**Background**

Operators of server rooms fill their racks from top to bottom and have no shelf space left for power distribution. They also can't see how close a feed is to tripping its breaker. They need a zero U metered rack power distribution unit: an outlet strip that hangs upright in the rack's rear side channel and measures what it passes on.

**Goals**

- Pass one feed of 100 to 240 V, 16 A, which arrives on a cord with a C19 connector, to 18 C13 outlets (10 A each) and two C19 outlets (16 A each).
- Measure volts, amps, watts and energy of the whole load within 5 %. Show them on the unit and report them over Ethernet.
- Let a technician set alarm limits at the unit. Provide sockets for a sensor, a serial terminal, a USB device and links to neighbouring units.
- Keep the loads powered while the electronics restart.
- Let the display and network electronics be exchanged in the rack, with the power off, without baring mains wiring.
- Hang and unhook without tools.

**Constraints**

- At most 1000 x 65 x 60 mm over everything that projects, and 3.5 kg.
- The rack has keyholes in one vertical line, 7 U (311.15 mm) apart, in sheet of up to 2 mm. They take buttons with a 13 mm head and a 7 mm neck.
- The rack's bonding strap ends in an M4 lug up to 9.5 mm wide.
- A C14 plug comes out at 10 to 50 N. Outlets bear a push of 60 N and a pull of 50 N (C13) or 60 N (C19).
- Continuous duty indoors at 5 to 45 °C, without forced air.
- A 12 mm finger reaches nothing live. The earth path stays under 0.1 ohm and the insulation bears 1500 V.
- An upstream breaker protects the circuit; outlets need no switching.
- 10,000 units a year.

# The design

**What the strip has to bear**

Four cases size the unit. The first is current: 16 A may run continuously through any part of the supply path, and 10 A through one C13 contact. The second is plugging: 60 N inward, and 50 or 60 N outward, at any outlet. The third is hanging: 2.9 kg gives 28 N on the rack's keyholes. The fourth is heat without air flow. I estimate 7 W lost at full load, still to be measured. The shell has about 2 x (56 + 44) x 902 = 0.18 m², so at 8 W/m²K its mean rise is about 5 K. No vents are needed for that.

**Fitting twenty outlets into a metre**

The C13 outlets lie lengthwise in two columns, 25 mm apart, with rows every 33.5 mm. Three banks of six take 303 mm. A single column of outlets turned crosswise needs 18 x 22.6 = 407 mm even with shared walls. With the rest unchanged the unit grows from 902 to about 1006 mm, over the limit. Three columns need 3 x 21.4 + 4 x 1.2 = 69 mm, and the limit is 65.

From the top come the inlet, the meter board, the display module, then the banks with a C19 outlet between each pair. The meter board could sit behind the display instead. But the display's ribbon plug ends 29.8 mm behind the face. A 1.7 mm barrier, a 1.6 mm board and a 24.5 mm current transformer bring that to 57.6 mm. Pegs and proud sockets leave only 52 mm of the 60, so the two boards lie end to end.

**A case that opens from behind**

An extruded tube would be stiff, but rails and soldered wires would have to be drawn in from one end over 902 mm. I use two steel U-sections instead. The front cover carries every piece in the supply path; the rear channel closes over it with six M3 screws and comes off without unsoldering. Both are 1.2 mm DC01, with 0.2 mm between their sides, of which two powder coats take 0.12 mm.

At 10,000 a year, turret punching and a brake suit both. The flat between the cover's bends is 48.4 mm wide. The banks are 48.8 mm and the display module 50.4 mm, so their four windows run right through the bends. A bridge down each window keeps the face in line on the brake and is broken out by hand afterwards. In the display's window it runs beside the two lugs that hold the module.

The strips left between the windows bear the ends of the banks. A 60 N push on the top outlet puts about 50 N on the strip below the display, which is built in over 40 mm. At 2.9 mm wide it would see 50 x 40 / 12 / 0.70 = about 240 MPa, and the softest DC01 yields at 140 MPa. I make it 6.4 mm: 50 x 40 / 12 / 1.54 = about 108 MPa. Between the lowest bank and the C19 outlet above it, 4.2 mm would see 50 x 36.4 / 12 / 1.01 = about 150 MPa. That strip is 6.2 mm wide and sees 50 x 36.4 / 12 / 1.49 = about 102 MPa. The narrowest, 5.7 mm above the middle bank, sees 50 x 36.4 / 12 / 1.37 = about 111 MPa. The room comes from the wider gaps on the far sides of the C19 outlets, so the unit grows no longer.

**Eighteen outlets from three mouldings**

Eighteen bought C13 outlets would leave 54 tags to wire one by one. I mould six outlets as one bank in flame-retardant PC, with 1.2 mm walls and 0.6 degrees of draft. Its flange lies in front of the cover. A back of PBT-GF30, which stands the solder heat nearby, is drawn up by four screws and bears behind the cover on two feet. The two C19 outlets and the inlet are bought snap-in units.

Each contact is 0.6 mm phosphor bronze with two leaves that close to about 1.4 mm and grip a 2 mm blade. I estimate 10 N a leaf, to be tested. Six leaves with friction of 0.17 to 0.45 then hold a plug with 10 to 27 N. The contact's spine is shut in between bank and back, so the blade's drag doesn't reach the solder.

**Carrying 16 A past every outlet**

Wiring the C13 outlets in chains takes 17 links for each of three poles, 51 in all. Six tinned copper rails, one for each pole of each column, leave three. A rail is 0.8 x 8.5 mm: 16 / 6.8 = 2.4 A/mm², and 16 / 4.56 = 3.5 A/mm² beside a wire eye. The 12 AWG wires carry more, 16 / 3.3 = 4.8 A/mm².

The rails stand on edge, 6.5 mm apart, in combs on the bank backs. Their rear edges are 2.3 mm from the channel, with 0.5 mm polycarbonate film between. The earth rails pass behind the live tags of the C19 outlets. A relief 2.5 mm deep opens that gap from 3 to 5.5 mm.

**Measuring without standing in the way**

A shunt would put a joint of the meter board into the load path. I pass the line wire through a current transformer instead. The board takes only two thin taps, with a fuse in the line, so a restart or a failed board leaves the outlets live. An isolated supply and optocouplers separate the mains end from the ribbon to the display. These parts and the fuse are not drawn.

**A display module that lifts out**

LCD, three buttons, a reset switch, a load lamp and six sockets share one controller board behind a steel faceplate, 50.4 x 207.6 mm. Two screws in its front hold it to lugs of the cover. Screws in its sides would need room for a hex key beside the unit; where the rack leaves none, the unit would have to be unhooked first. The lugs are part of the cover's sheet, set back 1.4 mm, and the faceplate's ends and the controller board are notched to pass them. Behind the module a PC-ABS shield covers the mains wires and stays in place when the module comes out.

At this volume the faceplate, contacts and rails justify press tools, and the plastic pieces justify moulds. The sheet parts need webs over one thickness; the narrowest in the faceplate is 1.3 mm, between the button holes.

**Hanging and earthing**

Two headed steel pegs sit 14 U apart. The next keyhole pitch, 21 U, is 933 mm and longer than the unit. Their necks are 2.5 mm long for the rack's 2 mm sheet. The supply earth has its own welded stud on the cover, a lead bonds the channel, and serrated washers bond the faceplate.

**Order of assembly**

1. Weld studs and standoffs to the sheet parts, then coat them with seats and earth lands masked.
2. Snap inlet and C19 outlets into the cover.
3. Set in each bank from the front, drop in its contacts and screw on its back. Lay in the rails and solder them.
4. Fit the meter board, ribbon, cable clip and shield, then run the wires through the clip and behind the shield.
5. Fit pegs, film and bonding lead to the channel; close it with six screws.
6. Build the controller and faceplate, plug in the ribbon and fix the module.
7. Calibrate and test.

**Check against the brief**

- Feed and outlets: met in number and type; the outlet faces are to be gauged.
- 16 A at 45 °C without forced air: to be tested, first at the wires and their joints.
- Metering within 5 %: to be tested after calibration.
- Display, Ethernet, alarm setting and sockets: the display, buttons and sockets are in place; circuit and firmware aren't in the model yet and have to be designed, then tested.
- Loads live through a restart: met, as no relay or switch lies between the inlet and the outlets.
- Module exchange: met. Its two screws are reached from the front while the unit hangs, and the ribbon has a loop to draw the module out. The shield stays in place and keeps the mains wiring covered.
- Hanging without tools: met for the unit alone. A fitted bonding strap needs a screwdriver. An earth bond that fingers can undo is no good cure, so I ask the buyer whether this one screw may stay.
- Size: met, 902 x 56 x 52 mm as drawn against 1000 x 65 x 60 mm, with 5.5 mm of pegs and 2.5 mm of C19 flange in the depth.
- Mass: met. The pieces drawn and the wires weigh about 2.6 kg; 2.9 kg allows for the rest, and the limit is 3.5 kg.
- Keyholes: met. The pegs sit 2 x 311.15 = 622.3 mm apart, with 13 mm heads and 7 mm necks, 2.5 mm long for sheet of up to 2 mm.
- Strap: met, an M4 thread with room for a 9.5 mm lug: it needs 4.75 mm beside the thread's middle, and the inlet's flange begins at 5.5 mm.
- Plug withdrawal of 10 to 50 N: to be tested. The low end has no margin, so the leaves must close further before release: at 15 N each, the same friction gives 15 to 41 N.
- Outlet loads: to be tested at all outlets. By the sums above, the cover's strips beside the banks see at most about 111 MPa, under the 140 MPa at which the softest DC01 yields. The C19 snaps need the same test.
- Finger: met. The blade slots are 3.6 mm wide at the face, and the shield guards the open module bay.
- Earth path and insulation: to be tested on every unit.
- 10,000 a year: not shown. The processes chosen suit it, but the window bridges and 27 soldered wire ends at rails and tags remain hand work. That makes 270,000 ends a year, and the hours and stations for them have to be worked out before release.

design.py (build123d, millimetres) builds the pieces and their assembly, and ends with product, the parts list, where each made piece names the folder of its shop programs. Its other words: bodies: what moves as one, the first standing still; joins: how the copies of a body hold; joints: a tree, each at 0 in the pose drawn; stops: copies that meet at the end of a range; cables: drawn only; order: each copy with the way it comes from, and how far; show: about six seconds of the product at work; stands: false if it is held, hung or bolted down; mounted: what a wall, door or bench holds; yearly: how many are made in a year; spec: the ratings, loads, sizes and flows of such a product; tools: tool points with their payload. Part 1 of 2:

FILE: design.py
"""Zero U metered rack PDU: one C20 inlet, 18 C13 and 2 C19 outlets, display and network module.

The face lies on y = 0. Pieces that sit in it are built lying down, with +z toward the user.
"""
from math import cos, radians, sin

from build123d import *


# Case
LENGTH, WIDTH, DEPTH = 902, 56, 44
T, R = 1.2, 1.2  # sheet and inside bend radius
BEND = R + T
LAP = 0.2  # between sheets that are screwed together; two coats of powder take 0.12
SEAM = 15  # front edge of the rear channel
COVER_W = WIDTH - 2 * (T + LAP)
COVER_D = 28  # flange inside the channel
END_GAP = 0.5  # round the folded ends
END_D, END_W = DEPTH - T - END_GAP, WIDTH - 2 * (T + END_GAP)
TONGUE_W, TONGUE_SEAT = 19.4, (20, 1.5)  # each end's tongue bears in a notch of the channel
NOTCH_D = 2.6  # of the windows that run through the bends
END_SLOT = 17  # through each end's bend
CASE_SCREW_Y, CASE_SCREW_Z = 22, (7, 402, 895)
FACE_SCREW_Z = (410, 603)  # in the front of the display module
FACE_LUG, LUG_WAY = (12, 11), 14  # the cover's lugs behind it: width and reach; the way that faceplate and board leave for them
SINK_D, SCREW_HOLE, COLLAR_H = 5.6, 3.9, 1.2  # each seat takes a serrated washer under the screw's head
SCREW_HEAD, SCREW_NECK = 5, 3.3
BOND_AT = (-15.5, 894)  # M4 for the rack's bonding strap; a lug of 9.5 lies flat
SUPPLY_STUD, BOND_STUD, CHANNEL_STUD = (12, 815), (-12, 815), (-14, 845)  # earth studs
STUD_FLANGE, WASHER_T, LUG_T, TOOTHED_T = 1, 0.8, 1, 0.5  # what lies under each nut
LUG_L, LUG_BARREL, LUG_Y = 14, 5.6, STUD_FLANGE + WASHER_T
PEG_PITCH = 14 * 44.45  # a rack's keyholes repeat every 7 U
PEG_Z = ((LENGTH - PEG_PITCH) / 2, (LENGTH + PEG_PITCH) / 2)
PEG_HEAD, PEG_NECK, PEG_RIM, PEG_H, PEG_HOLE, PEG_SINK, PEG_R = 13, 7, 3, 5.5, 4.3, 9, 0.4
LINER_W, LINER_L, LINER_T, LINER_R = 50, 880, 0.5, 2

# IEC 60320 C20 inlet and C19 outlets
INLET_Z, C19_Z = 874.5, (272, 130)
INLET_CUT, C19_CUT = (32.4, 24.6), (36.4, 29.6)
C20_PINS = {"L": (6.5, 4), "N": (-6.5, 4), "E": (0, -4)}
C19_PINS = {pole: (-x, y) for pole, (x, y) in C20_PINS.items()}
SOCKET_D, TAG_D, TAG_EYE = 21, 29, 25  # body and solder tags
SNAP_PANEL = 1.5  # the coated cover is 1.32 thick

# Banks of six IEC 60320 C13 outlets
BANK_Z = (346.5, 202, 59.5)  # leaves strips of at least 5.7 between the cover's windows
BANK_W, BANK_L, BANK_FACE = 50.4, 101, 1.5
BANK_D, BANK_WALL = 18, 1.2
BANK_CUT, BANK_NOTCH = (49.4, 99, 4.9), 94  # the window, and the length over which it takes the bends away
COLUMN, ROW = 12.5, 33.5
CORE = (15.9, 23.1, 5, 1)  # at its root: width, length, bevel, corner radius
GROOVE, GROOVE_D = (21.4, 29.2, 6.6, 3.5), 18
BLADES = {"L": (2, 7, 1), "N": (2, -7, -1), "E": (-2, 0, -1)}  # x, y, and the way the contact faces
LATCH_X, LATCH_W = 1.6, 6  # openings for the latch of a locking cord
DRAFT = 0.6
BOSS_Y = (-44.5, -ROW / 2, ROW / 2, 44.5)
PILOT = (2.6, 2.28)  # of the bosses, at mouth and floor
BACK_W, BACK_L, BACK_T, FOOT_T = 47.4, 104.2, 2, 2.3
BACK_Y = BANK_D + BACK_T
COMB_T, COMB_H, COMB_SLOT, FUNNEL = 1.6, 16, 1.1, 0.8

# Contacts and rails
STRIP, STRIP_R = 0.6, 1.2
LEAF_W, LEAF_Y = 4.4, 1.8  # width, and middle plane from the blade's
LEAF_ROOT, LEAF_ARM, LEAF_LEAN = 11, 5.7, 8.5  # the leaves close to 1.4 and press a blade of 2 with 10 N each
LIP, LIP_FLARE = 1.5, 25  # the lips end 5.4 behind the face
SPINE_L, WING = 6, 1.2  # spine and wings are shut in between the bank's shoulder and its back
SPINE_X, WING_X = LEAF_W / 2 + STRIP_R + STRIP, -LEAF_W / 2 - WING
TAIL, FLAG_X, FLAG_L = 7, 6, 7.5  # the tail stands out of the back, and widens toward the spine
RAIL_T, RAIL_W, FINGER_W, FINGER_L, FORK_W, FORK_D, RAIL_CORNER = 0.8, 8.5, 5, 8, 1, 3, 0.5
RAIL_H, RAIL_Y, RAIL_PITCH = FINGER_L + RAIL_W, BACK_Y + TAIL - FORK_D, 6.5
RAIL_X = {"L": COLUMN + RAIL_PITCH, "N": COLUMN, "E": COLUMN - RAIL_PITCH}
FINGERS = sorted(z + row * ROW for z in BANK_Z for row in (-1, 0, 1))
RAIL_ENDS = (FINGERS[0] - FINGER_W / 2, FINGERS[-1] + 9)
EYE_D, EYE_Y = 2.8, FINGER_L + RAIL_W / 2  # a core of 12 AWG is hooked through, clinched and soldered
FEED_EYE, LINK_EYE, C19_EYES = RAIL_ENDS[1] - 4, C19_Z[0] + 16, [z - 12 for z in C19_Z]
EYES = [FEED_EYE, LINK_EYE, *C19_EYES]
RELIEF_L, RELIEF_D = 14, 2.5  # keep the earth rails clear of the wires that are hooked round the live C19 tags
RELIEFS = [z + C19_PINS["L"][1] for z in C19_Z]

# Shield between the display module and the mains wires
SHIELD_Z, SHIELD_L, SHIELD_W, SHIELD_T = 537.5, 266, 50.2, 1.7
SHIELD_Y, BAY_L = 34.8, 209.5  # rear of its floor; length of the part that is walled all round
EAR_AT, EAR_L, EAR_Y, EAR_NOTCH = (-120, 0, 120), 8, 25, 8.6  # its ears lie in notches of the cover's flanges
WIRE_D, RUN_Y = 3.4, 38.5  # 12 AWG, along the liner
FEED = -1  # the column that the supply reaches first
LANES = {pole: x - RAIL_PITCH / 2 for pole, x in RAIL_X.items()}  # of the wires, between the rails
CLIP_Z, CLIP_REACH, CLIP_T, CLIP_EYE = 838, 9, 0.8, 4.8  # the clip that holds the wires below the inlet

# Display module; places on it are (x, y) from its middle
FACE_Z, FACE_L = 506.5, 207.6
FACE_W = COVER_W - 2 * (T + LAP)
FACE_D, FACE_END_D, FACE_GAP = 15, 8, 0.3  # flanges; the long ones seat on the shield's walls
LCD_AT, LCD_VIEW = (0, 37.6), (39, 40.5)
LCD_SIZE, LCD_T, WINDOW_T, WINDOW_R = (43, 48), 5, 1, 1
BUTTON_D, BUTTON_AT = 10, [(x, -1) for x in (-12, 0, 12)]
RESET_AT, RESET_HOLE = (0, -22), 2
LAMP_AT, LAMP_D, LAMP_HOLE = (8, -22), 3, 3.4
LAMP_PEGS, LAMP_SEAT = [(0, 3), (0, -3)], 1.4
PORTS = {  # middle and face
    "network": ((-10, -44), (15.5, 13.6)), "sensor": ((8, -45.5), (15.5, 11.8)),
    "in": ((-10, -64.7), (15.5, 11.8)), "out": ((8, -64.7), (15.5, 11.8)),
    "serial": ((-10.5, -82.3), (12.5, 16.5)), "usb": ((8, -82), (18, 11.8))}
PORT_H, PORT_GAP = 15.5, 0.35  # the ports stand 2.3 proud
POST_H, POST_AT = 12, [(x, y) for x in (-18, 18) for y in (-95.5, -22, 95.5)]
FRAME_WALL, FRAME_PEGS = 1.4, [(x, y) for x in (-19.5, 19.5) for y in (-21.5, 21.5)]
PAD_SIZE, PAD_R, PAD_X = (4, 40), 0.5, 19.4  # foam behind the LCD
PAD_T, PAD_SEAT = 2, 1.4  # free and squeezed
FRAME_GAP = 0.3  # to the faceplate
FRAME_D = WINDOW_T + LCD_T + PAD_SEAT + FRAME_WALL - FRAME_GAP
SWITCH_H, SWITCH_TRAVEL = 9.5, 0.25

# Boards and the leads of their large parts
BOARD_T, BOARD_W, BOARD_R, BOARD_HOLE, PEG_SEAT = 1.6, 46, 1, 3.2, 2.2
CONTROLLER_L, CONTROLLER_Y, CONTROLLER_HEADER = 200, T + POST_H, (-6, 48)
METER_L, METER_Z, STANDOFF_H = 170, 701, 8
METER_Y = T + STANDOFF_H + BOARD_T
METER_HOLES = [(x, y) for x in (-18.5, 18.5) for y in (-80, 80)]
METER_HEADER, METER_TAPS = (6, -78), {"N": (9, 78.5), "L": (1.5, 78.5)}
CT_AT, CT_EYE = (10.5, 55), 13
HEADER_H, PLUG_H = 9, 15
BUTTON_SEAT, BUTTON_BACK = SWITCH_H - CONTROLLER_Y, -3  # top of the switch's plunger; back of the cap's flange
LEAD_HOLE = 1
RJ45_LEADS = [((k - 3.5) * 1.27, 3.5 - k % 2 * 2.54) for k in range(8)]
NETWORK_LEADS = RJ45_LEADS + [(x, -5.8) for x in (-6.3, -3.8, 3.8, 6.3)]
RJ12_LEADS = RJ45_LEADS[1:7]
USB_LEADS = [(x, 0) for x in (-3.5, -1, 1, 3.5)] + [(x, -2.7) for x in (-6.6, 6.6)]
PORT_LEADS = {"network": NETWORK_LEADS, "sensor": RJ45_LEADS, "in": RJ45_LEADS, "out": RJ45_LEADS, "serial": RJ12_LEADS, "usb": USB_LEADS}
JACK_SEAT = 3.2  # for the jacks' board-lock pegs
JACK_PEGS = {port: [(s * (7.62 if port == "serial" else 11.43) / 2, -2.85) for s in (1, -1)] for port in PORTS if port != "usb"}
LCD_LEADS = [((k - 3.5) * 2.54, 19) for k in range(8)]
SWITCH_LEADS = [(x, y) for y in (2.25, -2.25) for x in (-3.25, 3.25)]
HEADER_LEADS = [(x, y) for x in (-2.54, 0, 2.54) for y in (-1.27, 1.27)]
CT_LEADS = [(-7.6, 0), (7.6, 0)]

SIDES = (1, -1)
UP = (Align.CENTER, Align.CENTER, Align.MIN)
DOWN = (Align.CENTER, Align.CENTER, Align.MAX)
FROM_EDGE = (Align.CENTER, Align.MIN)
OUTLETS = [Location((s * COLUMN, row * ROW), 90 - 90 * s) for s in SIDES for row in (-1, 0, 1)]
CONTACTS = [Location((x, y), 90 - 90 * way) for x, y, way in BLADES.values()]


def front(x, z, y=0):
    return Location((x, y, z), (90, 0, 0))


def rear(x, z, y):
    return Location((x, y, z), (-90, 0, 0))


def sides(x, y, heights):
    """Places on both side walls, with +z pointing out."""
    return [Location((s * x, y, z), (0, 90 * s, 0)) for s in SIDES for z in heights]


def shifted(points, by):
    return [(x + by[0], y + by[1]) for x, y in points]


# ---------------------------------------------------------------- sheet steel

def u_section(width, depth, t=T, r=R):
    with BuildSketch() as section:
        with Locations((0, width + depth)):
            RectangleRounded(width, 2 * (width + depth), r + t)
            RectangleRounded(width - 2 * t, 2 * (width + depth - t), r, mode=Mode.SUBTRACT)
        Rectangle(width, depth, align=FROM_EDGE, mode=Mode.INTERSECT)
    return section.sketch


def tray(width, length, side_depth, end_depth):
    """A face on y = 0 with four flanges and open corners."""
    with BuildPart() as part:
        extrude(u_section(width, side_depth), amount=length / 2 - BEND, both=True)
        with BuildSketch(Plane.ZY):
            add(u_section(length, end_depth))
        extrude(amount=width / 2 - BEND, both=True)
    return part.part


def collar(thread):
    """Drawn inward from an outer face on z = 0."""
    return Cylinder((thread + T) / 2, T + COLLAR_H, align=DOWN)


def bore(d):
    return Cylinder(d / 2, T + COLLAR_H, align=DOWN)


def countersink():
    return Cone(SCREW_HOLE / 2, SINK_D / 2, (SINK_D - SCREW_HOLE) / 2, align=DOWN) + bore(SCREW_HOLE)


def make_cover():
    edge, back = FACE_L / 2 + FACE_GAP, T + LAP
    screws = sides(COVER_W / 2, CASE_SCREW_Y, CASE_SCREW_Z) + [front(0, z, back) for z in FACE_SCREW_Z]
    m3, m4, tap3, tap4 = collar(3), collar(4), bore(3), bore(4)
    with BuildPart() as cover:
        with Locations((0, 0, LENGTH / 2)):
            add(tray(COVER_W, LENGTH, COVER_D, END_D))
        with Locations(*[(s * (COVER_W - T) / 2, BEND) for s in SIDES]):  # the flanges run out to the ends
            Box(T, COVER_D - BEND, LENGTH, align=(Align.CENTER, Align.MIN, Align.MIN))
        with BuildSketch(Plane.XY, Plane.XY.offset(LENGTH - T)):  # the ends close the case
            with Locations((0, BEND)):
                Rectangle(COVER_W - 2 * (T + END_GAP), END_D - BEND, align=FROM_EDGE)
                Rectangle(TONGUE_W, DEPTH - BEND, align=FROM_EDGE)
            with Locations((0, COVER_D + END_GAP)):
                Rectangle(END_W, END_D - COVER_D - END_GAP, align=FROM_EDGE)
        extrude(amount=T)
        with BuildSketch(Plane.XZ):
            with Locations((0, INLET_Z)):
                Rectangle(*INLET_CUT)
            with Locations((0, FACE_Z)):
                Rectangle(WIDTH, FACE_L - 2 * BEND + 2 * FACE_GAP)
                Rectangle(FACE_W - 2 * BEND + 2 * FACE_GAP, FACE_L + 2 * FACE_GAP)
            with Locations(*[(0, z) for z in BANK_Z]):
                Rectangle(WIDTH, BANK_NOTCH)
                RectangleRounded(*BANK_CUT)
            with Locations(*[(0, z) for z in C19_Z]):
                Rectangle(*C19_CUT)
        extrude(amount=-NOTCH_D, mode=Mode.SUBTRACT)
        with BuildSketch(Plane.YZ.shift_origin((0, 0, FACE_Z))):  # lugs for the display module, set back behind its faceplate
            Polygon((0, edge), (back, edge - back), (back, edge - FACE_LUG[1]), (back + T, edge - FACE_LUG[1]),
                    (back + T, edge - back + 0.5), (T, edge + 0.5), align=None)
            mirror(about=Plane.XZ)
        extrude(amount=FACE_LUG[0] / 2, both=True)
        with Locations((0, 0, 0), (0, 0, LENGTH)):
            Box(END_SLOT, 2 * BEND, 2 * BEND, mode=Mode.SUBTRACT)
        with Locations(*[(0, COVER_D, SHIELD_Z + at) for at in EAR_AT]):
            Box(WIDTH, 2 * (COVER_D - EAR_Y), EAR_NOTCH, mode=Mode.SUBTRACT)
        with Locations(*screws):
            add(m3)
            add(tap3, mode=Mode.SUBTRACT)
        with Locations(front(*BOND_AT)):
            add(m4)
            add(tap4, mode=Mode.SUBTRACT)
    return cover.part


def make_channel():
    m4, tap4, sink = collar(4), bore(4), countersink()
    with BuildPart() as channel:
        with BuildSketch():
            with Locations(Location((0, DEPTH), 180)):
                add(u_section(WIDTH, DEPTH - SEAM))
        extrude(amount=LENGTH)
        with Locations((0, DEPTH, 0), (0, DEPTH, LENGTH)):
            Box(TONGUE_SEAT[0], 2 * BEND, 2 * TONGUE_SEAT[1], mode=Mode.SUBTRACT)
        with Locations(*sides(WIDTH / 2, CASE_SCREW_Y, CASE_SCREW_Z)):
            add(sink, mode=Mode.SUBTRACT)
        with Locations(*[rear(0, z, DEPTH) for z in PEG_Z]):
            add(m4)
            add(tap4, mode=Mode.SUBTRACT)
    return channel.part


def make_faceplate():
    sink = countersink()
    with BuildPart() as plate:
        add(tray(FACE_W, FACE_L, FACE_D, FACE_END_D))
        with BuildSketch(Plane.XZ):
            with Locations(LCD_AT):
                Rectangle(*LCD_VIEW)
            with Locations(*BUTTON_AT):
                Circle(BUTTON_D / 2 + PORT_GAP)
            with Locations(RESET_AT):
                Circle(RESET_HOLE / 2)
            with Locations(LAMP_AT):
                Circle(LAMP_HOLE / 2)
            for at, (w, h) in PORTS.values():
                with Locations(at):
                    Rectangle(w + 2 * PORT_GAP, h + 2 * PORT_GAP)
        extrude(amount=-T, mode=Mode.SUBTRACT)
        with Locations(*[(0, 0, s * FACE_L / 2) for s in SIDES]):  # the cover's lugs pass through the ends
            Box(LUG_WAY, 2 * FACE_D, 2 * BEND, mode=Mode.SUBTRACT)
        with Locations(*[front(0, z - FACE_Z) for z in FACE_SCREW_Z]):
            add(sink, mode=Mode.SUBTRACT)
    return plate.part


def make_peg():
    """Button for the rack's keyholes."""
    with BuildPart() as peg:
        with BuildSketch(Plane.XZ) as half:
            Polygon((PEG_HOLE / 2, 0), (PEG_NECK / 2, 0), (PEG_NECK / 2, PEG_H - PEG_RIM), (PEG_HEAD / 2, PEG_H - PEG_RIM), (PEG_HEAD / 2, PEG_H),
                    (PEG_SINK / 2, PEG_H), (PEG_HOLE / 2, PEG_H - (PEG_SINK - PEG_HOLE) / 2), align=None)
            fillet([v for v in half.vertices() if v.X == PEG_HEAD / 2 or v.Y == PEG_H - PEG_RIM], PEG_R)
        revolve(axis=Axis.Z)
    return peg.part


LINER_HOLES = [((0, z - LENGTH / 2), 7) for z in PEG_Z] + [((CHANNEL_STUD[0], CHANNEL_STUD[1] - LENGTH / 2), 12)]


def make_liner():
    """Self-adhesive film between the channel and the rails and wires."""
    with BuildPart() as liner:
        with BuildSketch():
            RectangleRounded(LINER_W, LINER_L, LINER_R)
            for at, d in LINER_HOLES:
                with Locations(at):
                    Circle(d / 2, mode=Mode.SUBTRACT)
        extrude(amount=LINER_T)
    return liner.part


# ---------------------------------------------------------------- outlet banks

def keyed(width, length, bevel, radius):
    """Outline of a C13 face, bevelled on the earth side (-x)."""
    with BuildSketch() as outline:
        Rectangle(width, length)
        chamfer(outline.vertices().group_by(Axis.X)[0], bevel)
        fillet(outline.vertices(), radius)
    return outline.sketch


def narrowing(outline, depth, draft):
    """A drafted solid that hangs from an outline on z = 0."""
    with BuildPart() as solid:
        extrude(outline, depth, taper=draft)
        mirror(about=Plane.XY, mode=Mode.REPLACE)
    return solid.part


def plug_room():
    """What a C14 plug takes up in one outlet: its shroud and its three blades."""
    with BuildSketch() as slots:
        with Locations(*CONTACTS):
            Rectangle(5, 2.9)
    groove, mouths = narrowing(keyed(*GROOVE), GROOVE_D, DRAFT), narrowing(slots.sketch, BANK_FACE, 10)
    with BuildPart() as room:
        add(groove)
        with BuildSketch(Plane.XY.offset(-GROOVE_D)):
            add(keyed(*CORE))
        extrude(amount=GROOVE_D, taper=DRAFT, mode=Mode.SUBTRACT)
        add(mouths)
    return Pos(0, 0, BANK_FACE) * room.part


def outlet_body():
    """One outlet behind the flange, cored from the back."""
    with BuildSketch() as wall:
        add(keyed(*GROOVE))
        offset(amount=BANK_WALL)
    with BuildPart() as body:
        add(narrowing(wall.sketch, BANK_D, DRAFT))
        with BuildSketch(Plane.XY.offset(-BANK_D)):
            with Locations(*[contact * Pos((SPINE_X + WING_X) / 2, 0) for contact in CONTACTS]):  # seats of spine and wings
                Rectangle(SPINE_X - WING_X + 0.35, 2 * LEAF_Y + STRIP + 0.3)
        extrude(amount=SPINE_L, taper=DRAFT, mode=Mode.SUBTRACT)
        with BuildSketch(Plane.XY.offset(-BANK_D)):
            with Locations(*CONTACTS):
                Rectangle(5.2, 5.2)  # room for the leaves
            with Locations((4.8, 0)):
                Rectangle(3, 5.8)
            with Locations((-4.9, 5.4), (-4.9, -5.4)):
                Circle(1.5)
            with Locations(*[(LATCH_X, s * (GROOVE[1] / 2 + 1)) for s in SIDES]):
                Rectangle(LATCH_W, 3)
        extrude(amount=BANK_D, taper=DRAFT, mode=Mode.SUBTRACT)
    return body.part


def make_outlet_bank():
    with BuildSketch() as webs:  # between the columns and between the rows
        with GridLocations(0, ROW, 1, 3):
            Rectangle(3.4, 17.4)
        with Locations(*[(s * (COLUMN + LATCH_X), 0) for s in SIDES]):
            with GridLocations(LATCH_W + 2.4, ROW, 2, 2):
                Rectangle(2, 3.6)
    with BuildSketch() as edges:  # they fill the notches in the cover's sides
        with GridLocations(COVER_W - 3, 0, 2, 1):
            Rectangle(3, BANK_NOTCH - 3 * LAP)
    body, room = outlet_body(), plug_room()
    ribs, ledges = narrowing(webs.sketch, BANK_D, DRAFT), narrowing(edges.sketch, NOTCH_D - LAP, 1)
    with BuildPart() as bank:
        with BuildSketch():
            RectangleRounded(BANK_W, BANK_L, 1)
        extrude(amount=BANK_FACE, taper=2)
        with Locations(*OUTLETS):
            add(body)
        add([ribs, ledges])
        with Locations(*[(0, y) for y in BOSS_Y]):  # screw bosses
            Cone(2.9, 3.1, BANK_D, align=DOWN)
            Cone(PILOT[0] / 2, PILOT[1] / 2, BANK_D, align=DOWN, mode=Mode.SUBTRACT)
        with Locations(*[(0, s * ROW / 2, BANK_FACE) for s in SIDES]):  # seams between the rows
            Box(BANK_W, 0.3, 0.3, rotation=(45, 0, 0), mode=Mode.SUBTRACT)
        with Locations(*OUTLETS):
            add(room, mode=Mode.SUBTRACT)
        chamfer([e for e in bank.edges(Select.LAST) if e.center().Z > BANK_FACE - 0.01], 0.35)  # lead-ins of grooves, cores and slots
    return bank.part

def make_bank_back():
    """Shuts the contacts in."""
    slot = (FLAG_X - WING_X + 0.3, STRIP + 0.3)
    tails = [outlet * contact * Pos((FLAG_X + WING_X) / 2, LEAF_Y, -BANK_D) for outlet in OUTLETS for contact in CONTACTS]
    between_feet = Pos(0, 0, -T) * narrowing(Rectangle(WIDTH, BACK_L - 2 * FOOT_T), BANK_D - T, DRAFT)
    funnel = narrowing(Rectangle(slot[0] + 2 * FUNNEL, slot[1] + 2 * FUNNEL), FUNNEL, 45)
    comb = narrowing(Rectangle(2 * RAIL_PITCH + 5.4, COMB_T), COMB_H, DRAFT)
    rail_seat = narrowing(Rectangle(COMB_SLOT, 2 * COMB_T), RAIL_W, -5)
    with BuildPart() as back:
        with BuildSketch(Plane.XY.offset(-BACK_Y)):
            RectangleRounded(BACK_W, BACK_L, 1)
        extrude(amount=BACK_Y - T, taper=DRAFT)
        add(between_feet, mode=Mode.SUBTRACT)
        fillet(back.edges().filter_by(Axis.X).group_by(Axis.Z)[1], 0.4)
        with Locations(*tails):
            Box(*slot, BACK_T, align=DOWN, mode=Mode.SUBTRACT)
            add(funnel, mode=Mode.SUBTRACT)
        with Locations(*[(0, y, -BANK_D) for y in BOSS_Y]):
            Hole(1.6, BACK_T)
        with Locations((0, 0, -BACK_Y)):
            with GridLocations(2 * COLUMN, ROW, 2, 2):
                add(comb)
        with Locations((0, 0, LAP - RAIL_Y - FINGER_L)):
            with GridLocations(2 * COLUMN, ROW, 2, 2):
                with GridLocations(RAIL_PITCH, 0, 3, 1):
                    add(rail_seat, mode=Mode.SUBTRACT)
    return back.part

def make_contact():
    """Two leaves on a spine."""
    root = Vector(LEAF_Y, -LEAF_ROOT)
    crest = root + Vector(-sin(radians(LEAF_LEAN)), cos(radians(LEAF_LEAN))) * LEAF_ARM
    tip = crest + Vector(sin(radians(LIP_FLARE)), cos(radians(LIP_FLARE))) * LIP
    with BuildPart() as contact:
        with BuildSketch(Plane.YZ):
            with BuildLine():
                FilletPolyline((LEAF_Y, -BANK_D), root, crest, tip, radius=STRIP_R + STRIP / 2)
            trace(line_width=STRIP)
            mirror(about=Plane.YZ)
        extrude(amount=LEAF_W / 2, both=True)
        with BuildSketch(Plane.XY.offset(-BANK_D)):
            with Locations(Location((SPINE_X, 0), 90)):
                add(u_section(2 * LEAF_Y + STRIP, SPINE_X - WING_X, STRIP, STRIP_R))
        extrude(amount=SPINE_L)
        with Locations((WING_X, LEAF_Y, -BACK_Y - TAIL)):
            Box(LEAF_W + WING, STRIP, BACK_T + TAIL, align=(Align.MIN, Align.CENTER, Align.MIN))
            Box(FLAG_X - WING_X, STRIP, FLAG_L, align=(Align.MIN, Align.CENTER, Align.MIN))
    return contact.part


def make_bus_rail():
    """One pole of one column, along all three banks. Its forks straddle nine tails, 4 clear of the plastic.."""
    with BuildPart() as rail:
        with BuildSketch() as flat:
            with Locations((RAIL_ENDS[0], FINGER_L)):
                Rectangle(RAIL_ENDS[1] - RAIL_ENDS[0], RAIL_W, align=Align.MIN)
            with Locations(*[(x, 0) for x in FINGERS]):
                Rectangle(FINGER_W, FINGER_L, align=FROM_EDGE)
                Rectangle(FORK_W, FORK_D, align=FROM_EDGE, mode=Mode.SUBTRACT)
            with Locations(*[(x, FINGER_L) for x in RELIEFS]):
                Rectangle(RELIEF_L, RELIEF_D, align=FROM_EDGE, mode=Mode.SUBTRACT)
            fillet([v for v in flat.vertices() if abs(v.Y - FORK_D) > 0.01], RAIL_CORNER)
            with Locations(*[(x, EYE_Y) for x in EYES]):
                Circle(EYE_D / 2, mode=Mode.SUBTRACT)
        extrude(amount=RAIL_T / 2, both=True)
    return rail.part


def make_shield():
    """A tray round the back of the display module, the ribbon and the meter board's safe end. The mains wires lie in the ribs behind it.."""
    depth, end = SHIELD_Y - FACE_D - 0.1, SHIELD_L / 2
    inside, rib_h = SHIELD_W - 2 * SHIELD_T, DEPTH - T - LINER_T - 0.3 - SHIELD_Y
    with BuildSketch() as rooms:  # +y is the lower end
        with Locations((0, end - SHIELD_T)):
            RectangleRounded(inside, BAY_L - 2 * SHIELD_T, 0.6, align=(Align.CENTER, Align.MAX))
        with Locations((0, end - BAY_L)):
            RectangleRounded(inside, SHIELD_L, 0.6, align=(Align.CENTER, Align.MAX))
    tray = narrowing(Rectangle(SHIELD_W, SHIELD_L), depth, DRAFT)
    ear = narrowing(Rectangle(COVER_W - 2 * LAP, EAR_L), SHIELD_Y - EAR_Y, DRAFT)
    room = narrowing(rooms.sketch, depth, -DRAFT)
    ribbon_way = narrowing(Rectangle(9, 4 * SHIELD_T), depth, -DRAFT)
    with BuildPart() as shield:
        add(tray)
        with Locations(*[(0, at) for at in EAR_AT]):
            add(ear)
        with Locations((0, 0, -SHIELD_T)):
            add(room, mode=Mode.SUBTRACT)
        with Locations((CONTROLLER_HEADER[0], end - BAY_L, -8)):
            add(ribbon_way, mode=Mode.SUBTRACT)
        with BuildSketch():
            with Locations(*[(0, at) for at in EAR_AT]):
                Rectangle(inside - 4, 1.2)
                with Locations(*[(FEED * x, 0) for x in LANES.values()]):
                    Rectangle(WIRE_D, 1.2, mode=Mode.SUBTRACT)
        extrude(amount=rib_h, taper=DRAFT)
    return shield.part


# ---------------------------------------------------------------- display module

def make_lcd_frame():
    """Stands on the board and holds window, LCD and pads."""
    seat, foot = FRAME_D - FRAME_WALL, POST_H - FRAME_GAP
    w, h = LCD_SIZE[0] + 0.5, LCD_SIZE[1] + 0.5
    pocket = narrowing(Rectangle(w, h), seat, 1)
    with BuildPart() as frame:
        with BuildSketch(Plane.XY.offset(-FRAME_D)):
            RectangleRounded(w + 2 * FRAME_WALL, h + 2 * FRAME_WALL, 1.5)
        extrude(amount=FRAME_D, taper=1)
        add(pocket, mode=Mode.SUBTRACT)
        with BuildSketch():
            RectangleRounded(w - 9, h - 6, 2)
        extrude(amount=-FRAME_D, mode=Mode.SUBTRACT)
        with Locations(*[(x, y, -foot) for x, y in FRAME_PEGS]):
            Cone(1.5, 1.65, foot - FRAME_D, align=UP)
            Cone(0.9, 1, BOARD_T, align=DOWN)
    return frame.part


def make_lcd_pad():
    """Presses LCD and window against the faceplate."""
    with BuildPart() as pad:
        with BuildSketch():
            RectangleRounded(*PAD_SIZE, PAD_R)
        extrude(amount=PAD_T)
    return pad.part


def make_window():
    with BuildPart() as window:
        with BuildSketch():
            RectangleRounded(*LCD_SIZE, WINDOW_R)
        extrude(amount=WINDOW_T)
    return window.part


def make_button():
    """Domed cap. Crush ribs grip the plunger; its flange stands 0.6 behind the faceplate, so that the switch always returns."""
    r, flange, socket = BUTTON_D / 2, -T - 0.6, BUTTON_SEAT - 3
    with BuildPart() as button:
        with BuildSketch(Plane.XZ):
            with BuildLine():
                RadiusArc((0, 1.6), (r - 0.05, 0.2), 9.5)
                Polyline((r - 0.05, 0.2), (r, flange), (r + 0.7, flange), (r + 0.75, BUTTON_BACK), (r - 1.1, BUTTON_BACK), (r - 1.2, -0.7),
                         (2.95, -0.7), (2.85, socket), (1.88, socket), (1.85, BUTTON_SEAT), (1.1, BUTTON_SEAT), (1, -0.3), (0, -0.3), (0, 1.6))
            make_face()
        revolve(axis=Axis.Z)
        with Locations((0, 0, socket)):
            with PolarLocations(2, 6):
                Cone(0.33, 0.4, BUTTON_SEAT - socket, align=UP)
    return button.part


def make_light_pipe():
    """Stands on two pegs over the red and green LEDs; its shoulder lies behind the faceplate."""
    r, foot = LAMP_D / 2, 3.5
    with BuildPart() as pipe:
        with BuildSketch(Plane.XZ):
            Polygon((0, 1.6), (2.2, 1.6), (2.3, 0), (3.6, 0), (3.5, foot), (2.15, foot), (2, POST_H), (r, POST_H), (r - 0.05, POST_H + T),
                    (r - 0.4, POST_H + T + 0.35), (0, POST_H + T + 0.35), align=None)
        revolve(axis=Axis.Z)
        with Locations(*LAMP_PEGS):
            Cone(0.55, 0.58, BOARD_T, align=DOWN)
    return pipe.part


JACK_HOLES = [p for port, pegs in JACK_PEGS.items() for p in shifted(pegs, PORTS[port][0])]
PEG_HOLES = [(shifted(FRAME_PEGS, LCD_AT), PEG_SEAT), (shifted(LAMP_PEGS, LAMP_AT), LAMP_SEAT), (JACK_HOLES, JACK_SEAT)]


def board(length, screws, leads, pegs=()):
    with BuildPart() as part:
        with BuildSketch():
            RectangleRounded(BOARD_W, length, BOARD_R)
            for points, d in ((screws, BOARD_HOLE), (leads, LEAD_HOLE), *pegs):
                with Locations(*points):
                    Circle(d / 2, mode=Mode.SUBTRACT)
        extrude(amount=BOARD_T)
    return part.part


def make_controller_board():
    leads = shifted(LCD_LEADS, LCD_AT) + shifted(HEADER_LEADS, CONTROLLER_HEADER)
    leads += [p for port, (at, _) in PORTS.items() for p in shifted(PORT_LEADS[port], at)]
    leads += [p for at in BUTTON_AT + [RESET_AT] for p in shifted(SWITCH_LEADS, at)]
    whole = board(CONTROLLER_L, POST_AT, leads, PEG_HOLES)
    with BuildPart() as part:
        add(whole)
        with BuildSketch():  # notches that pass the cover's lugs
            with Locations(*[(0, s * CONTROLLER_L / 2) for s in SIDES]):
                RectangleRounded(LUG_WAY, CONTROLLER_L - FACE_L + 2 * FACE_LUG[1] + 2, BOARD_R)
        extrude(amount=BOARD_T, mode=Mode.SUBTRACT)
    return part.part


def make_meter_board():
    return board(METER_L, METER_HOLES, shifted(HEADER_LEADS, METER_HEADER) + shifted(CT_LEADS, CT_AT))


# ---------------------------------------------------------------- bought units: outlines and mating faces

def leads(points, length=3):
    with BuildPart() as pins:
        with Locations(*points):
            Box(0.5, 0.5, length, align=DOWN)
    return pins.part


def snap_in(flange, height, cut):
    """Flange, body and two snaps of an appliance coupler."""
    with BuildPart() as body:
        with BuildSketch():
            RectangleRounded(*flange, 1.5)
        extrude(amount=height)
        chamfer(body.edges().group_by(Axis.Z)[-1], 0.4)
        with BuildSketch():
            RectangleRounded(cut[0] - 0.4, cut[1] - 0.4, 1)
        extrude(amount=-SOCKET_D)
        with BuildSketch(Plane.XZ):
            Polygon((cut[0] / 2 - 0.3, -SNAP_PANEL), (cut[0] / 2 - 0.3, -SNAP_PANEL - 7), (cut[0] / 2 + 0.7, -SNAP_PANEL), align=None)
            mirror(about=Plane.YZ)
        extrude(amount=5, both=True)
    return body.part


def tag_eyes(pins):
    """The wires are hooked through these before they are soldered."""
    with BuildPart() as eyes:
        with BuildSketch(*[Plane.XZ.offset(-y).shift_origin((x, y, -TAG_EYE)) for x, y in pins.values()]):
            SlotOverall(5.4, EYE_D, rotation=90)
        extrude(amount=1, both=True)
    return eyes.part


def make_inlet_pins():
    with BuildPart() as pins:
        for pole, (x, y) in C20_PINS.items():
            with Locations((x, y, -SOCKET_D)):
                Box(6, 2, 20 if pole == "E" else 17, align=UP)  # earth makes first
                Box(6, 0.8, TAG_D - SOCKET_D, align=DOWN)
            chamfer(pins.edges(Select.LAST).group_by(Axis.Z)[-1], 0.5)
    return pins.part - tag_eyes(C20_PINS)


def make_inlet():
    with BuildPart() as inlet:
        add(snap_in((34.6, 28), 2, INLET_CUT))
        with BuildSketch(Plane.XY.offset(2)):
            RectangleRounded(29, 21, 2.5)  # IEC 60320 C20
        extrude(amount=-21, mode=Mode.SUBTRACT)
        with Locations(*C20_PINS.values()):
            Box(6, 2, SOCKET_D, align=DOWN, mode=Mode.SUBTRACT)
    return inlet.part


def make_c19_terminals():
    with BuildPart() as terminals:
        with Locations(*[(x, y, -17) for x, y in C19_PINS.values()]):
            Box(6, 0.8, TAG_D - 17, align=DOWN)
    return terminals.part - tag_eyes(C19_PINS)


def make_c19_outlet():
    with BuildPart() as outlet:
        add(snap_in((42, 35), 2.5, C19_CUT))
        with BuildSketch(Plane.XY.offset(2.5)):
            RectangleRounded(34, 26, 3)
            RectangleRounded(28, 20, 2.5, mode=Mode.SUBTRACT)  # IEC 60320 C19
            with Locations(*C19_PINS.values()):
                Rectangle(6.6, 2.5)
        extrude(amount=-21, mode=Mode.SUBTRACT)
        add(make_c19_terminals(), mode=Mode.SUBTRACT)
    return outlet.part


MOUTH_H, MOUTH_D, MOUTH_TOP = 6.8, 8.8, 4.9  # RJ45 and RJ12 jack; the latch is at the bottom


def modular_jack(port, mouth):
    w, h = PORTS[port][1]
    below = (Align.CENTER, Align.MAX, Align.MAX)
    with BuildPart() as jack:
        Box(w, h, PORT_H, align=UP)
        with Locations((0, MOUTH_TOP, PORT_H)):
            Box(mouth, MOUTH_H, MOUTH_D, align=below, mode=Mode.SUBTRACT)
            Box(6.3, MOUTH_H + 1.6, 11, align=below, mode=Mode.SUBTRACT)
            Box(4.06, MOUTH_H + 4, 11, align=below, mode=Mode.SUBTRACT)
            with Locations((0, 0, -2.4)):  # behind the catch
                Box(6.3, MOUTH_H + 3.2, 8.6, align=below, mode=Mode.SUBTRACT)
        add(leads(PORT_LEADS[port]))
        with Locations(*JACK_PEGS[port]):
            Cylinder(JACK_SEAT / 2 - 0.05, 3, align=DOWN)
    return jack.part


def jack_contacts(count):
    with BuildPart() as contacts:
        with BuildSketch(*[Plane.YZ.offset((k - (count - 1) / 2) * 1.02) for k in range(count)]):
            with Locations((MOUTH_TOP, PORT_H)):
                Polygon((0, -0.5), (-2, -8), (-1.6, -8.1), (0, -2), align=None)
        extrude(amount=0.25, both=True)
    return contacts.part


def make_network_lamps():
    with BuildPart() as lamps:
        with Locations(*[(s * 5.6, -5.2, PORT_H) for s in SIDES]):
            Box(2.8, 1.8, 2, align=DOWN)
    return lamps.part


def make_network_jack():
    return modular_jack("network", 11.9) - make_network_lamps()


def make_usb_socket():
    with BuildPart() as socket:
        Box(*PORTS["usb"][1], PORT_H, align=UP)
        with BuildSketch(Plane.XY.offset(PORT_H)):
            Rectangle(12.5, 5.12)  # USB type A
            with Locations((0, 1)):
                Rectangle(11.1, 1.84, mode=Mode.SUBTRACT)
        extrude(amount=-8.7, mode=Mode.SUBTRACT)
        chamfer(socket.faces().group_by(Axis.Z)[-1].sort_by(SortBy.AREA)[-1].inner_wires()[0].edges(), 0.6)
        add(leads(USB_LEADS))
    return socket.part


def make_lcd():
    with BuildPart() as lcd:
        Box(*LCD_SIZE, LCD_T, align=UP)
        add(leads(LCD_LEADS, POST_H - WINDOW_T - LCD_T + 3))
    return lcd.part


def make_switch():
    with BuildPart() as switch:
        Box(6, 6, 3.5, align=UP)
        with Locations((0, 0, 2.2)):
            Cylinder(1.85, 1.3, align=UP, mode=Mode.SUBTRACT)
        with Locations((0, 0, 1.3)):
            add(leads(SWITCH_LEADS, 4.8))
    return switch.part


def make_switch_plunger():
    with BuildPart() as plunger:
        with Locations((0, 0, SWITCH_H)):
            Cylinder(1.75, SWITCH_H - 2.2 - SWITCH_TRAVEL, align=DOWN)
        chamfer(plunger.edges().group_by(Axis.Z)[-1], 0.15)
    return plunger.part


def make_header():
    with BuildPart() as header:
        Box(15.2, 8.8, HEADER_H, align=UP)
        with Locations((0, 0, 2.5)):
            Box(12.6, 6.2, HEADER_H, align=UP, mode=Mode.SUBTRACT)
        add(leads(HEADER_LEADS))
    return header.part


def make_ribbon_plug():
    with BuildPart() as plug:
        with Locations((0, 0, 2.5)):
            Box(12.6, 6.25, PLUG_H - 2.5, align=UP)
    return plug.part


def make_current_transformer():
    with BuildPart() as transformer:
        with BuildSketch(Plane.XZ):
            Rectangle(23, CT_EYE, align=FROM_EDGE)
            with Locations((0, CT_EYE)):
                Circle(11.5)
                Circle(4.5, mode=Mode.SUBTRACT)
        extrude(amount=5.5, both=True)
        add(leads(CT_LEADS))
    return transformer.part


def tube(outside, inside, height):
    with BuildPart() as part:
        Cylinder(outside / 2, height, align=UP)
        Hole(inside / 2)
    return part.part


def pan_screw(d, length):
    with BuildPart() as screw:
        Cylinder(2.78, 2.4, align=UP)
        fillet(screw.edges().group_by(Axis.Z)[-1], 1.2)
        Cylinder(d / 2, length, align=DOWN)
        with Locations((0, 0, 2.4)):
            for turn in (0, 90):
                Box(3, 0.7, 1.5, rotation=(0, 0, turn), align=DOWN, mode=Mode.SUBTRACT)
    return screw.part


def sunk_screw(d, length, head, neck, key):
    with BuildPart() as screw:
        Cone(neck / 2, head / 2, (head - neck) / 2, align=DOWN)
        Cylinder(d / 2, length, align=DOWN)
        with BuildSketch():
            RegularPolygon(key / 2, 6, major_radius=False)
        extrude(amount=-1.3, mode=Mode.SUBTRACT)
    return screw.part


def make_screw_washer():
    depth = (SINK_D - SCREW_HOLE) / 2
    with BuildPart() as washer:
        Cone(SCREW_HOLE / 2, SINK_D / 2, depth, align=DOWN)
        Cone(SCREW_NECK / 2, SCREW_HEAD / 2, depth, align=DOWN, mode=Mode.SUBTRACT)
    return washer.part


def make_cable_clip():
    with BuildPart() as clip:
        with BuildSketch(Plane.XZ):
            with Locations((-4, 0)):
                Rectangle(CLIP_REACH + 4, 2 * CLIP_T, align=Align.MIN)
            with Locations((CLIP_REACH, CLIP_EYE)):
                Circle(CLIP_EYE)
                Circle(CLIP_EYE - CLIP_T, mode=Mode.SUBTRACT)
        extrude(amount=4.75, both=True)
        Hole(BOARD_HOLE / 2)
    return clip.part


def make_earth_stud():
    with BuildPart() as stud:
        Cylinder(2.75, STUD_FLANGE, align=UP)
        Cylinder(2, 12, align=UP)
    return stud.part


def make_earth_lug():
    with BuildPart() as lug:
        with BuildSketch():
            Circle(4.75)
            Rectangle(4.8, 8, align=(Align.CENTER, Align.MAX))
            Circle(2.15, mode=Mode.SUBTRACT)
        extrude(amount=LUG_T)
        with BuildSketch(Plane.XZ.offset(LUG_L)):
            with Locations((0, LUG_BARREL / 2)):
                Circle(LUG_BARREL / 2)
                Circle(LUG_BARREL / 2 - 1, mode=Mode.SUBTRACT)
        extrude(amount=-6.5)
    return lug.part


def make_earth_nut():
    with BuildPart() as nut:
        with BuildSketch():
            RegularPolygon(3.5, 6, major_radius=False)
            Circle(2, mode=Mode.SUBTRACT)
        extrude(amount=3.2)
    return nut.part


# ---------------------------------------------------------------- places

def on_face(at, y=0):
    return front(at[0], FACE_Z + at[1], y)


def on_controller(at):
    return on_face(at, CONTROLLER_Y)


def on_meter(at, y=METER_Y):
    """The meter board stands on the cover, with its parts toward the rear."""
    return Location((-at[0], y, METER_Z + at[1]), (-90, 0, 180))


def rail_at(side, pole):
    _, y, way = BLADES[pole]
    return side * RAIL_X[pole], RAIL_Y, side * (y + way * LEAF_Y)


RAILS = [(side, pole) for side in SIDES for pole in BLADES]
CONTACT_PLACES = [front(0, bank) * outlet * contact for bank in BANK_Z for column in (OUTLETS[:3], OUTLETS[3:]) for contact in CONTACTS for outlet in column]
SCREW_PLACES = sides(WIDTH / 2, CASE_SCREW_Y, CASE_SCREW_Z) + [front(0, z) for z in FACE_SCREW_Z]
STUD_PLACES = [rear(*SUPPLY_STUD, T), rear(*BOND_STUD, T), front(*CHANNEL_STUD, DEPTH - T)]
STANDOFF_PLACES = [on_meter(at, T) for at in METER_HOLES] + [rear(-CLIP_REACH, CLIP_Z, T)]

SWITCH_AT = BUTTON_AT + [RESET_AT]
HEADER_PLACES = [on_meter(METER_HEADER) * Rot(0, 0, 180), rear(CONTROLLER_HEADER[0], FACE_Z + CONTROLLER_HEADER[1], CONTROLLER_Y + BOARD_T)]
LINK_PORTS = ("sensor", "in", "out")

if __name__ == "__main__":
    bank, back, contact, rail = make_outlet_bank(), make_bank_back(), make_contact(), make_bus_rail()
    c19, c19_terminals, peg, button = make_c19_outlet(), make_c19_terminals(), make_peg(), make_button()
    switch, plunger, header, plug = make_switch(), make_switch_plunger(), make_header(), make_ribbon_plug()
    jack, eight_contacts = modular_jack("in", 11.9), jack_contacts(8)
    case_screw, peg_screw = sunk_screw(3, 5, SCREW_HEAD, SCREW_NECK, 2), sunk_screw(4, 8, 8.96, 4, 2.5)
    board_screw, bank_screw = pan_screw(3, 6), pan_screw(2.9, 13)
    post, standoff, pad = tube(5, 3, POST_H), tube(5, 3, STANDOFF_H), make_lcd_pad()
    stud, lug, nut = make_earth_stud(), make_earth_lug(), make_earth_nut()
    screw_washer, plain_washer, toothed_washer = make_screw_washer(), tube(9, 4.3, WASHER_T), tube(8, 4.3, TOOTHED_T)
    assembly = Compound(children=[
        Location() * make_cover(),  # Cover-1
        Location() * make_channel(),  # Channel-1
        *[place * case_screw for place in SCREW_PLACES],  # Case screw
        *[place * screw_washer for place in SCREW_PLACES],  # Screw washer
        *[rear(0, z, DEPTH) * peg for z in PEG_Z],  # Peg
        *[rear(0, z, DEPTH + PEG_H) * peg_screw for z in PEG_Z],  # Peg screw

        front(0, LENGTH / 2, DEPTH - T) * make_liner(),  # Liner-1
        front(0, INLET_Z) * make_inlet(),  # Inlet-1
        front(0, INLET_Z) * make_inlet_pins(),  # Inlet pins-1
        *[place * stud for place in STUD_PLACES],  # Earth stud
        *[place * Pos(0, 0, STUD_FLANGE) * plain_washer for place in STUD_PLACES],  # Earth washer
        *[place * Pos(0, 0, LUG_Y) * lug for place in STUD_PLACES],  # Earth lug
        *[place * Pos(0, 0, LUG_Y + LUG_T) * toothed_washer for place in STUD_PLACES],  # Toothed washer
        *[place * Pos(0, 0, LUG_Y + LUG_T + TOOTHED_T) * nut for place in STUD_PLACES],  # Earth nut
        rear(-CLIP_REACH, CLIP_Z, T + STANDOFF_H) * make_cable_clip(),  # Cable clip-1
        rear(0, SHIELD_Z, SHIELD_Y) * make_shield(),  # Shield-1
        *[front(0, z) * c19 for z in C19_Z],  # C19 outlet
        *[front(0, z) * c19_terminals for z in C19_Z],  # C19 terminals
        *[front(0, z) * bank for z in BANK_Z],  # Outlet bank
        *[front(0, z) * back for z in BANK_Z],  # Bank back
        *[rear(0, z + y, BACK_Y) * bank_screw for z in BANK_Z for y in BOSS_Y],  # Bank screw
        *[place * contact for place in CONTACT_PLACES],  # Contact
        *[Location(rail_at(*which), (0, -90, 0)) * rail for which in RAILS],  # Bus rail
        *[place * standoff for place in STANDOFF_PLACES],  # Standoff
        on_meter((0, 0), METER_Y - BOARD_T) * make_meter_board(),  # Meter board-1
        on_meter(CT_AT) * make_current_transformer(),  # Current transformer-1
        *[place * Pos(0, 0, STANDOFF_H + BOARD_T) * board_screw for place in STANDOFF_PLACES],  # Board screw
        *[place * header for place in HEADER_PLACES],  # Header
        *[place * plug for place in HEADER_PLACES],  # Ribbon plug
        Location((0, 0, FACE_Z)) * make_faceplate(),  # Faceplate-1
        *[on_controller(at) * post for at in POST_AT],  # Weld post
        front(0, FACE_Z, CONTROLLER_Y + BOARD_T) * make_controller_board(),  # Controller board-1
        *[rear(x, FACE_Z + y, CONTROLLER_Y + BOARD_T) * board_screw for x, y in POST_AT],  # Board screw
        on_face(LCD_AT, T + FRAME_GAP) * make_lcd_frame(),  # LCD frame-1
        *[on_face(LCD_AT, T + WINDOW_T + LCD_T + PAD_SEAT) * Pos(s * PAD_X, 0) * pad for s in SIDES],  # LCD pad
        on_face(LCD_AT, T + WINDOW_T + LCD_T) * make_lcd(),  # LCD-1
        on_face(LCD_AT, T + WINDOW_T) * make_window(),  # Window-1
        *[on_controller(at) * switch for at in SWITCH_AT],  # Switch
        *[on_controller(at) * plunger for at in SWITCH_AT],  # Switch plunger
        *[on_face(at) * button for at in BUTTON_AT],  # Button
        on_controller(LAMP_AT) * make_light_pipe(),  # Light pipe-1
        on_controller(PORTS["network"][0]) * make_network_jack(),  # Network jack-1
        on_controller(PORTS["network"][0]) * eight_contacts,  # Network contacts-1
        on_controller(PORTS["network"][0]) * make_network_lamps(),  # Network lamps-1
        *[on_controller(PORTS[port][0]) * jack for port in LINK_PORTS],  # RJ45 jack
        *[on_controller(PORTS[port][0]) * eight_contacts for port in LINK_PORTS],  # RJ45 contacts
        on_controller(PORTS["serial"][0]) * modular_jack("serial", 9.9),  # Serial jack-1
        on_controller(PORTS["serial"][0]) * jack_contacts(6),  # Serial contacts-1
        on_controller(PORTS["usb"][0]) * make_usb_socket(),  # USB socket-1
    ])


# ---------------------------------------------------------------- wiring

COLOURS = {"L": "#6b3d22 plastic", "N": "#1f55b4 plastic", "E": "#6aa82a plastic"}
UPWARD, DOWNWARD, BACKWARD, FORWARD = (0, 0, 1), (0, 0, -1), (0, 1, 0), (0, -1, 0)
LINK_Y = {"L": 24.5, "N": 28.5}  # where the links pass in front of the other rails
IN_BUNDLE = {"L": (2, 0), "N": (-2, 0), "E": (0, 2.3), "L tap": (1, -2.8), "N tap": (-1, -2.8)}


def wire(finish, *through, d=WIRE_D):
    """12 AWG unless d is given; each point comes with the wire's direction there."""
    return {"d": d, "finish": finish, "through": [["case", list(at), list(way)] for at, way in through]}


def eye(side, pole, along):
    """Where a wire meets an eye of a rail, from the side toward the middle."""
    x, y, z = rail_at(side, pole)
    return x - side * RAIL_T, y + EYE_Y, z + along


def tag(pins, z, pole):
    return pins[pole][0], TAG_EYE + 1, z + pins[pole][1]


def barrel(place):
    return tuple((place * Pos(0, 2 - LUG_L, LUG_Y + LUG_BARREL / 2)).position)


def from_inlet(pole, core):
    """From a tag of the inlet through the clip."""
    start, (x, y) = tag(C20_PINS, INLET_Z, pole), IN_BUNDLE[core]
    return [(at, DOWNWARD) for at in (start, (start[0], start[1] + y / 2, INLET_Z - 16), (x, T + STANDOFF_H + CLIP_EYE + y, CLIP_Z))]


def harness():
    ct_x, ct_y, ct_z = on_meter(CT_AT, METER_Y + CT_EYE).position
    for pole, colour in COLOURS.items():
        lane = FEED * LANES[pole]  # from the inlet to the first column; the line passes beside the terminals and through the transformer
        run = [(ct_x - 6, ct_y, ct_z + 24), (ct_x, ct_y, ct_z)] if pole == "L" else [(lane, RUN_Y, ct_z + 32)]
        run += [(lane, RUN_Y, SHIELD_Z + s * (SHIELD_L / 2 + 2)) for s in SIDES]
        yield wire(colour, *from_inlet(pole, pole), *[(at, DOWNWARD) for at in run], (eye(FEED, pole, FEED_EYE), (FEED, 0, -1)))
        start, end = eye(1, pole, LINK_EYE), eye(-1, pole, LINK_EYE)  # across to the other column
        if pole == "E":  # the earth rails stand too close for a loop, so their link slants to the next free eye
            yield wire(colour, (start, (-1, 0, -1)), (eye(-1, pole, C19_EYES[0]), (-1, 0, -1)))
        else:
            slope, reach = (end[2] - start[2]) / (2 * start[0]), LANES[pole] - 3
            under = [((s * reach, LINK_Y[pole], LINK_EYE - s * reach * slope), (-1, 0, slope)) for s in SIDES]
            yield wire(colour, (start, (-1, -2, 0)), *under, (end, (-1, 2, 0)))
        side = -1 if pole == "L" else 1
        for outlet, along in zip(C19_Z, C19_EYES):  # to the C19 outlets
            end = eye(side, pole, along)
            yield wire(colour, (tag(C19_PINS, outlet, pole), DOWNWARD), ((side * LANES[pole], 29, end[2] + 4), (0, 1, -1)), (end, (side, 2, 0)))
    for pole, at in METER_TAPS.items():  # 20 AWG to the meter board's terminals; its fuse lies in the line
        end = on_meter(at, METER_Y + 3).position + (0, 0, 4)
        yield wire(COLOURS[pole], *from_inlet(pole, f"{pole} tap"), (end, DOWNWARD), d=1.8)
    supply, bond, channel = map(barrel, STUD_PLACES)
    yield wire(COLOURS["E"], (tag(C20_PINS, INLET_Z, "E"), (0, 1, -1)), ((6.5, 31, 862), (1, 0, -1)), ((supply[0] + 1, 18, 848), (0, -1, -1)), (supply, DOWNWARD))
    yield wire(COLOURS["E"], (bond, UPWARD), ((-19, 14, 852), BACKWARD), ((-19, 22, 825), DOWNWARD), ((-19, 30, 798), BACKWARD), (channel, UPWARD))  # slack enough to lay the channel aside
    top, bottom = METER_Z + METER_HEADER[1] - 3, FACE_Z + CONTROLLER_HEADER[1] - 3
    meter_y, plug_y, floor_y = METER_Y + PLUG_H - 2, CONTROLLER_Y + BOARD_T + PLUG_H - 2, SHIELD_Y - SHIELD_T - 1.5
    for x in (CONTROLLER_HEADER[0] + (k - 2.5) * 1.27 for k in range(6)):  # ribbon, with a loop to draw the module out
        yield wire("grey plastic", ((x, meter_y, top), DOWNWARD), ((x, meter_y, top - 12), DOWNWARD), ((x, floor_y, bottom + 15), DOWNWARD),
                   ((x, floor_y, bottom - 50), DOWNWARD), ((x, 21, bottom - 50), UPWARD), ((x, plug_y, bottom), UPWARD), d=1.2)


# ---------------------------------------------------------------- product

def copies(name, last, first=1):
    return [f"{name}-{k}" for k in range(first, last + 1)]


def put(names, way, travel=50):
    return {"put": names, "from": list(way), "travel": travel}


def side_screws(first, last, side):
    return [put(copies(name, last, first), (side, 0, 0)) for name in ("Screw washer", "Case screw")]


def made(name, material, finish, **more):
    return {name: {"folder": name.lower().replace(" ", "_"), "material": material, "finish": finish, **more}}


def bought(unit, material, finish, grams, **more):
    return {"bought": unit, "material": material, "finish": finish, "grams": grams, **more}


def thread(male, d, pitch, start, end):
    return [{"male": male, "d": d, "pitch": pitch, "from": [0, 0, start], "to": [0, 0, end]}]


PAINT, MOULDED = "#3c3c41 paint", "#505055 plastic"
C20 = "IEC 60320 C20 appliance inlet, 16 A 250 V, snap-in, 1.5 mm panel"
C19 = "IEC 60320 C19 appliance outlet, 16 A 250 V, snap-in, 1.5 mm panel"
NETWORK = "RJ45 jack, vertical, with 10/100 magnetics and two LEDs"
RJ45, RJ12 = "RJ45 jack 8P8C, vertical", "RJ12 jack 6P6C, vertical"
SWITCH = "tactile switch 6 x 6 x 9.5, through-hole, 3.2 N"
KEYS = ("menu", "scroll", "select", "reset")
SOCKETS = ["Network jack-1", *copies("RJ45 jack", 3), "Serial jack-1", "USB socket-1"]
EARTH_STACK = ("Earth washer", "Earth lug", "Toothed washer", "Earth nut")
RAIL_OF = {f"Contact-{k + 1}": k // 3 % len(RAILS) + 1 for k in range(len(CONTACT_PLACES))}
LIVE_RAILS = [k for k, (_, pole) in enumerate(RAILS, 1) if pole != "E"]
LIVE = [*[f"Bus rail-{k}" for k in LIVE_RAILS], *[name for name, k in RAIL_OF.items() if k in LIVE_RAILS], *copies("C19 terminals", 2), "Meter board-1"]

product = {
    "name": "Zero U metered rack PDU",
    "yearly": 10000,
    "pieces": {
        **made("Cover", "steel DC01", PAINT),
        **made("Channel", "steel DC01", "#2a2a2d paint"),
        **made("Faceplate", "steel DC01", PAINT),
        **made("Peg", "cold-heading steel C10C", "zinc steel"),
        **made("Liner", "PC V0", "black plastic"),
        **made("Shield", "PC-ABS V0", "black plastic"),
        **made("Outlet bank", "PC V0", MOULDED),
        **made("Bank back", "PBT-GF30 V0", MOULDED),
        **made("Contact", "phosphor bronze", "tin"),
        **made("Bus rail", "copper", "tin"),
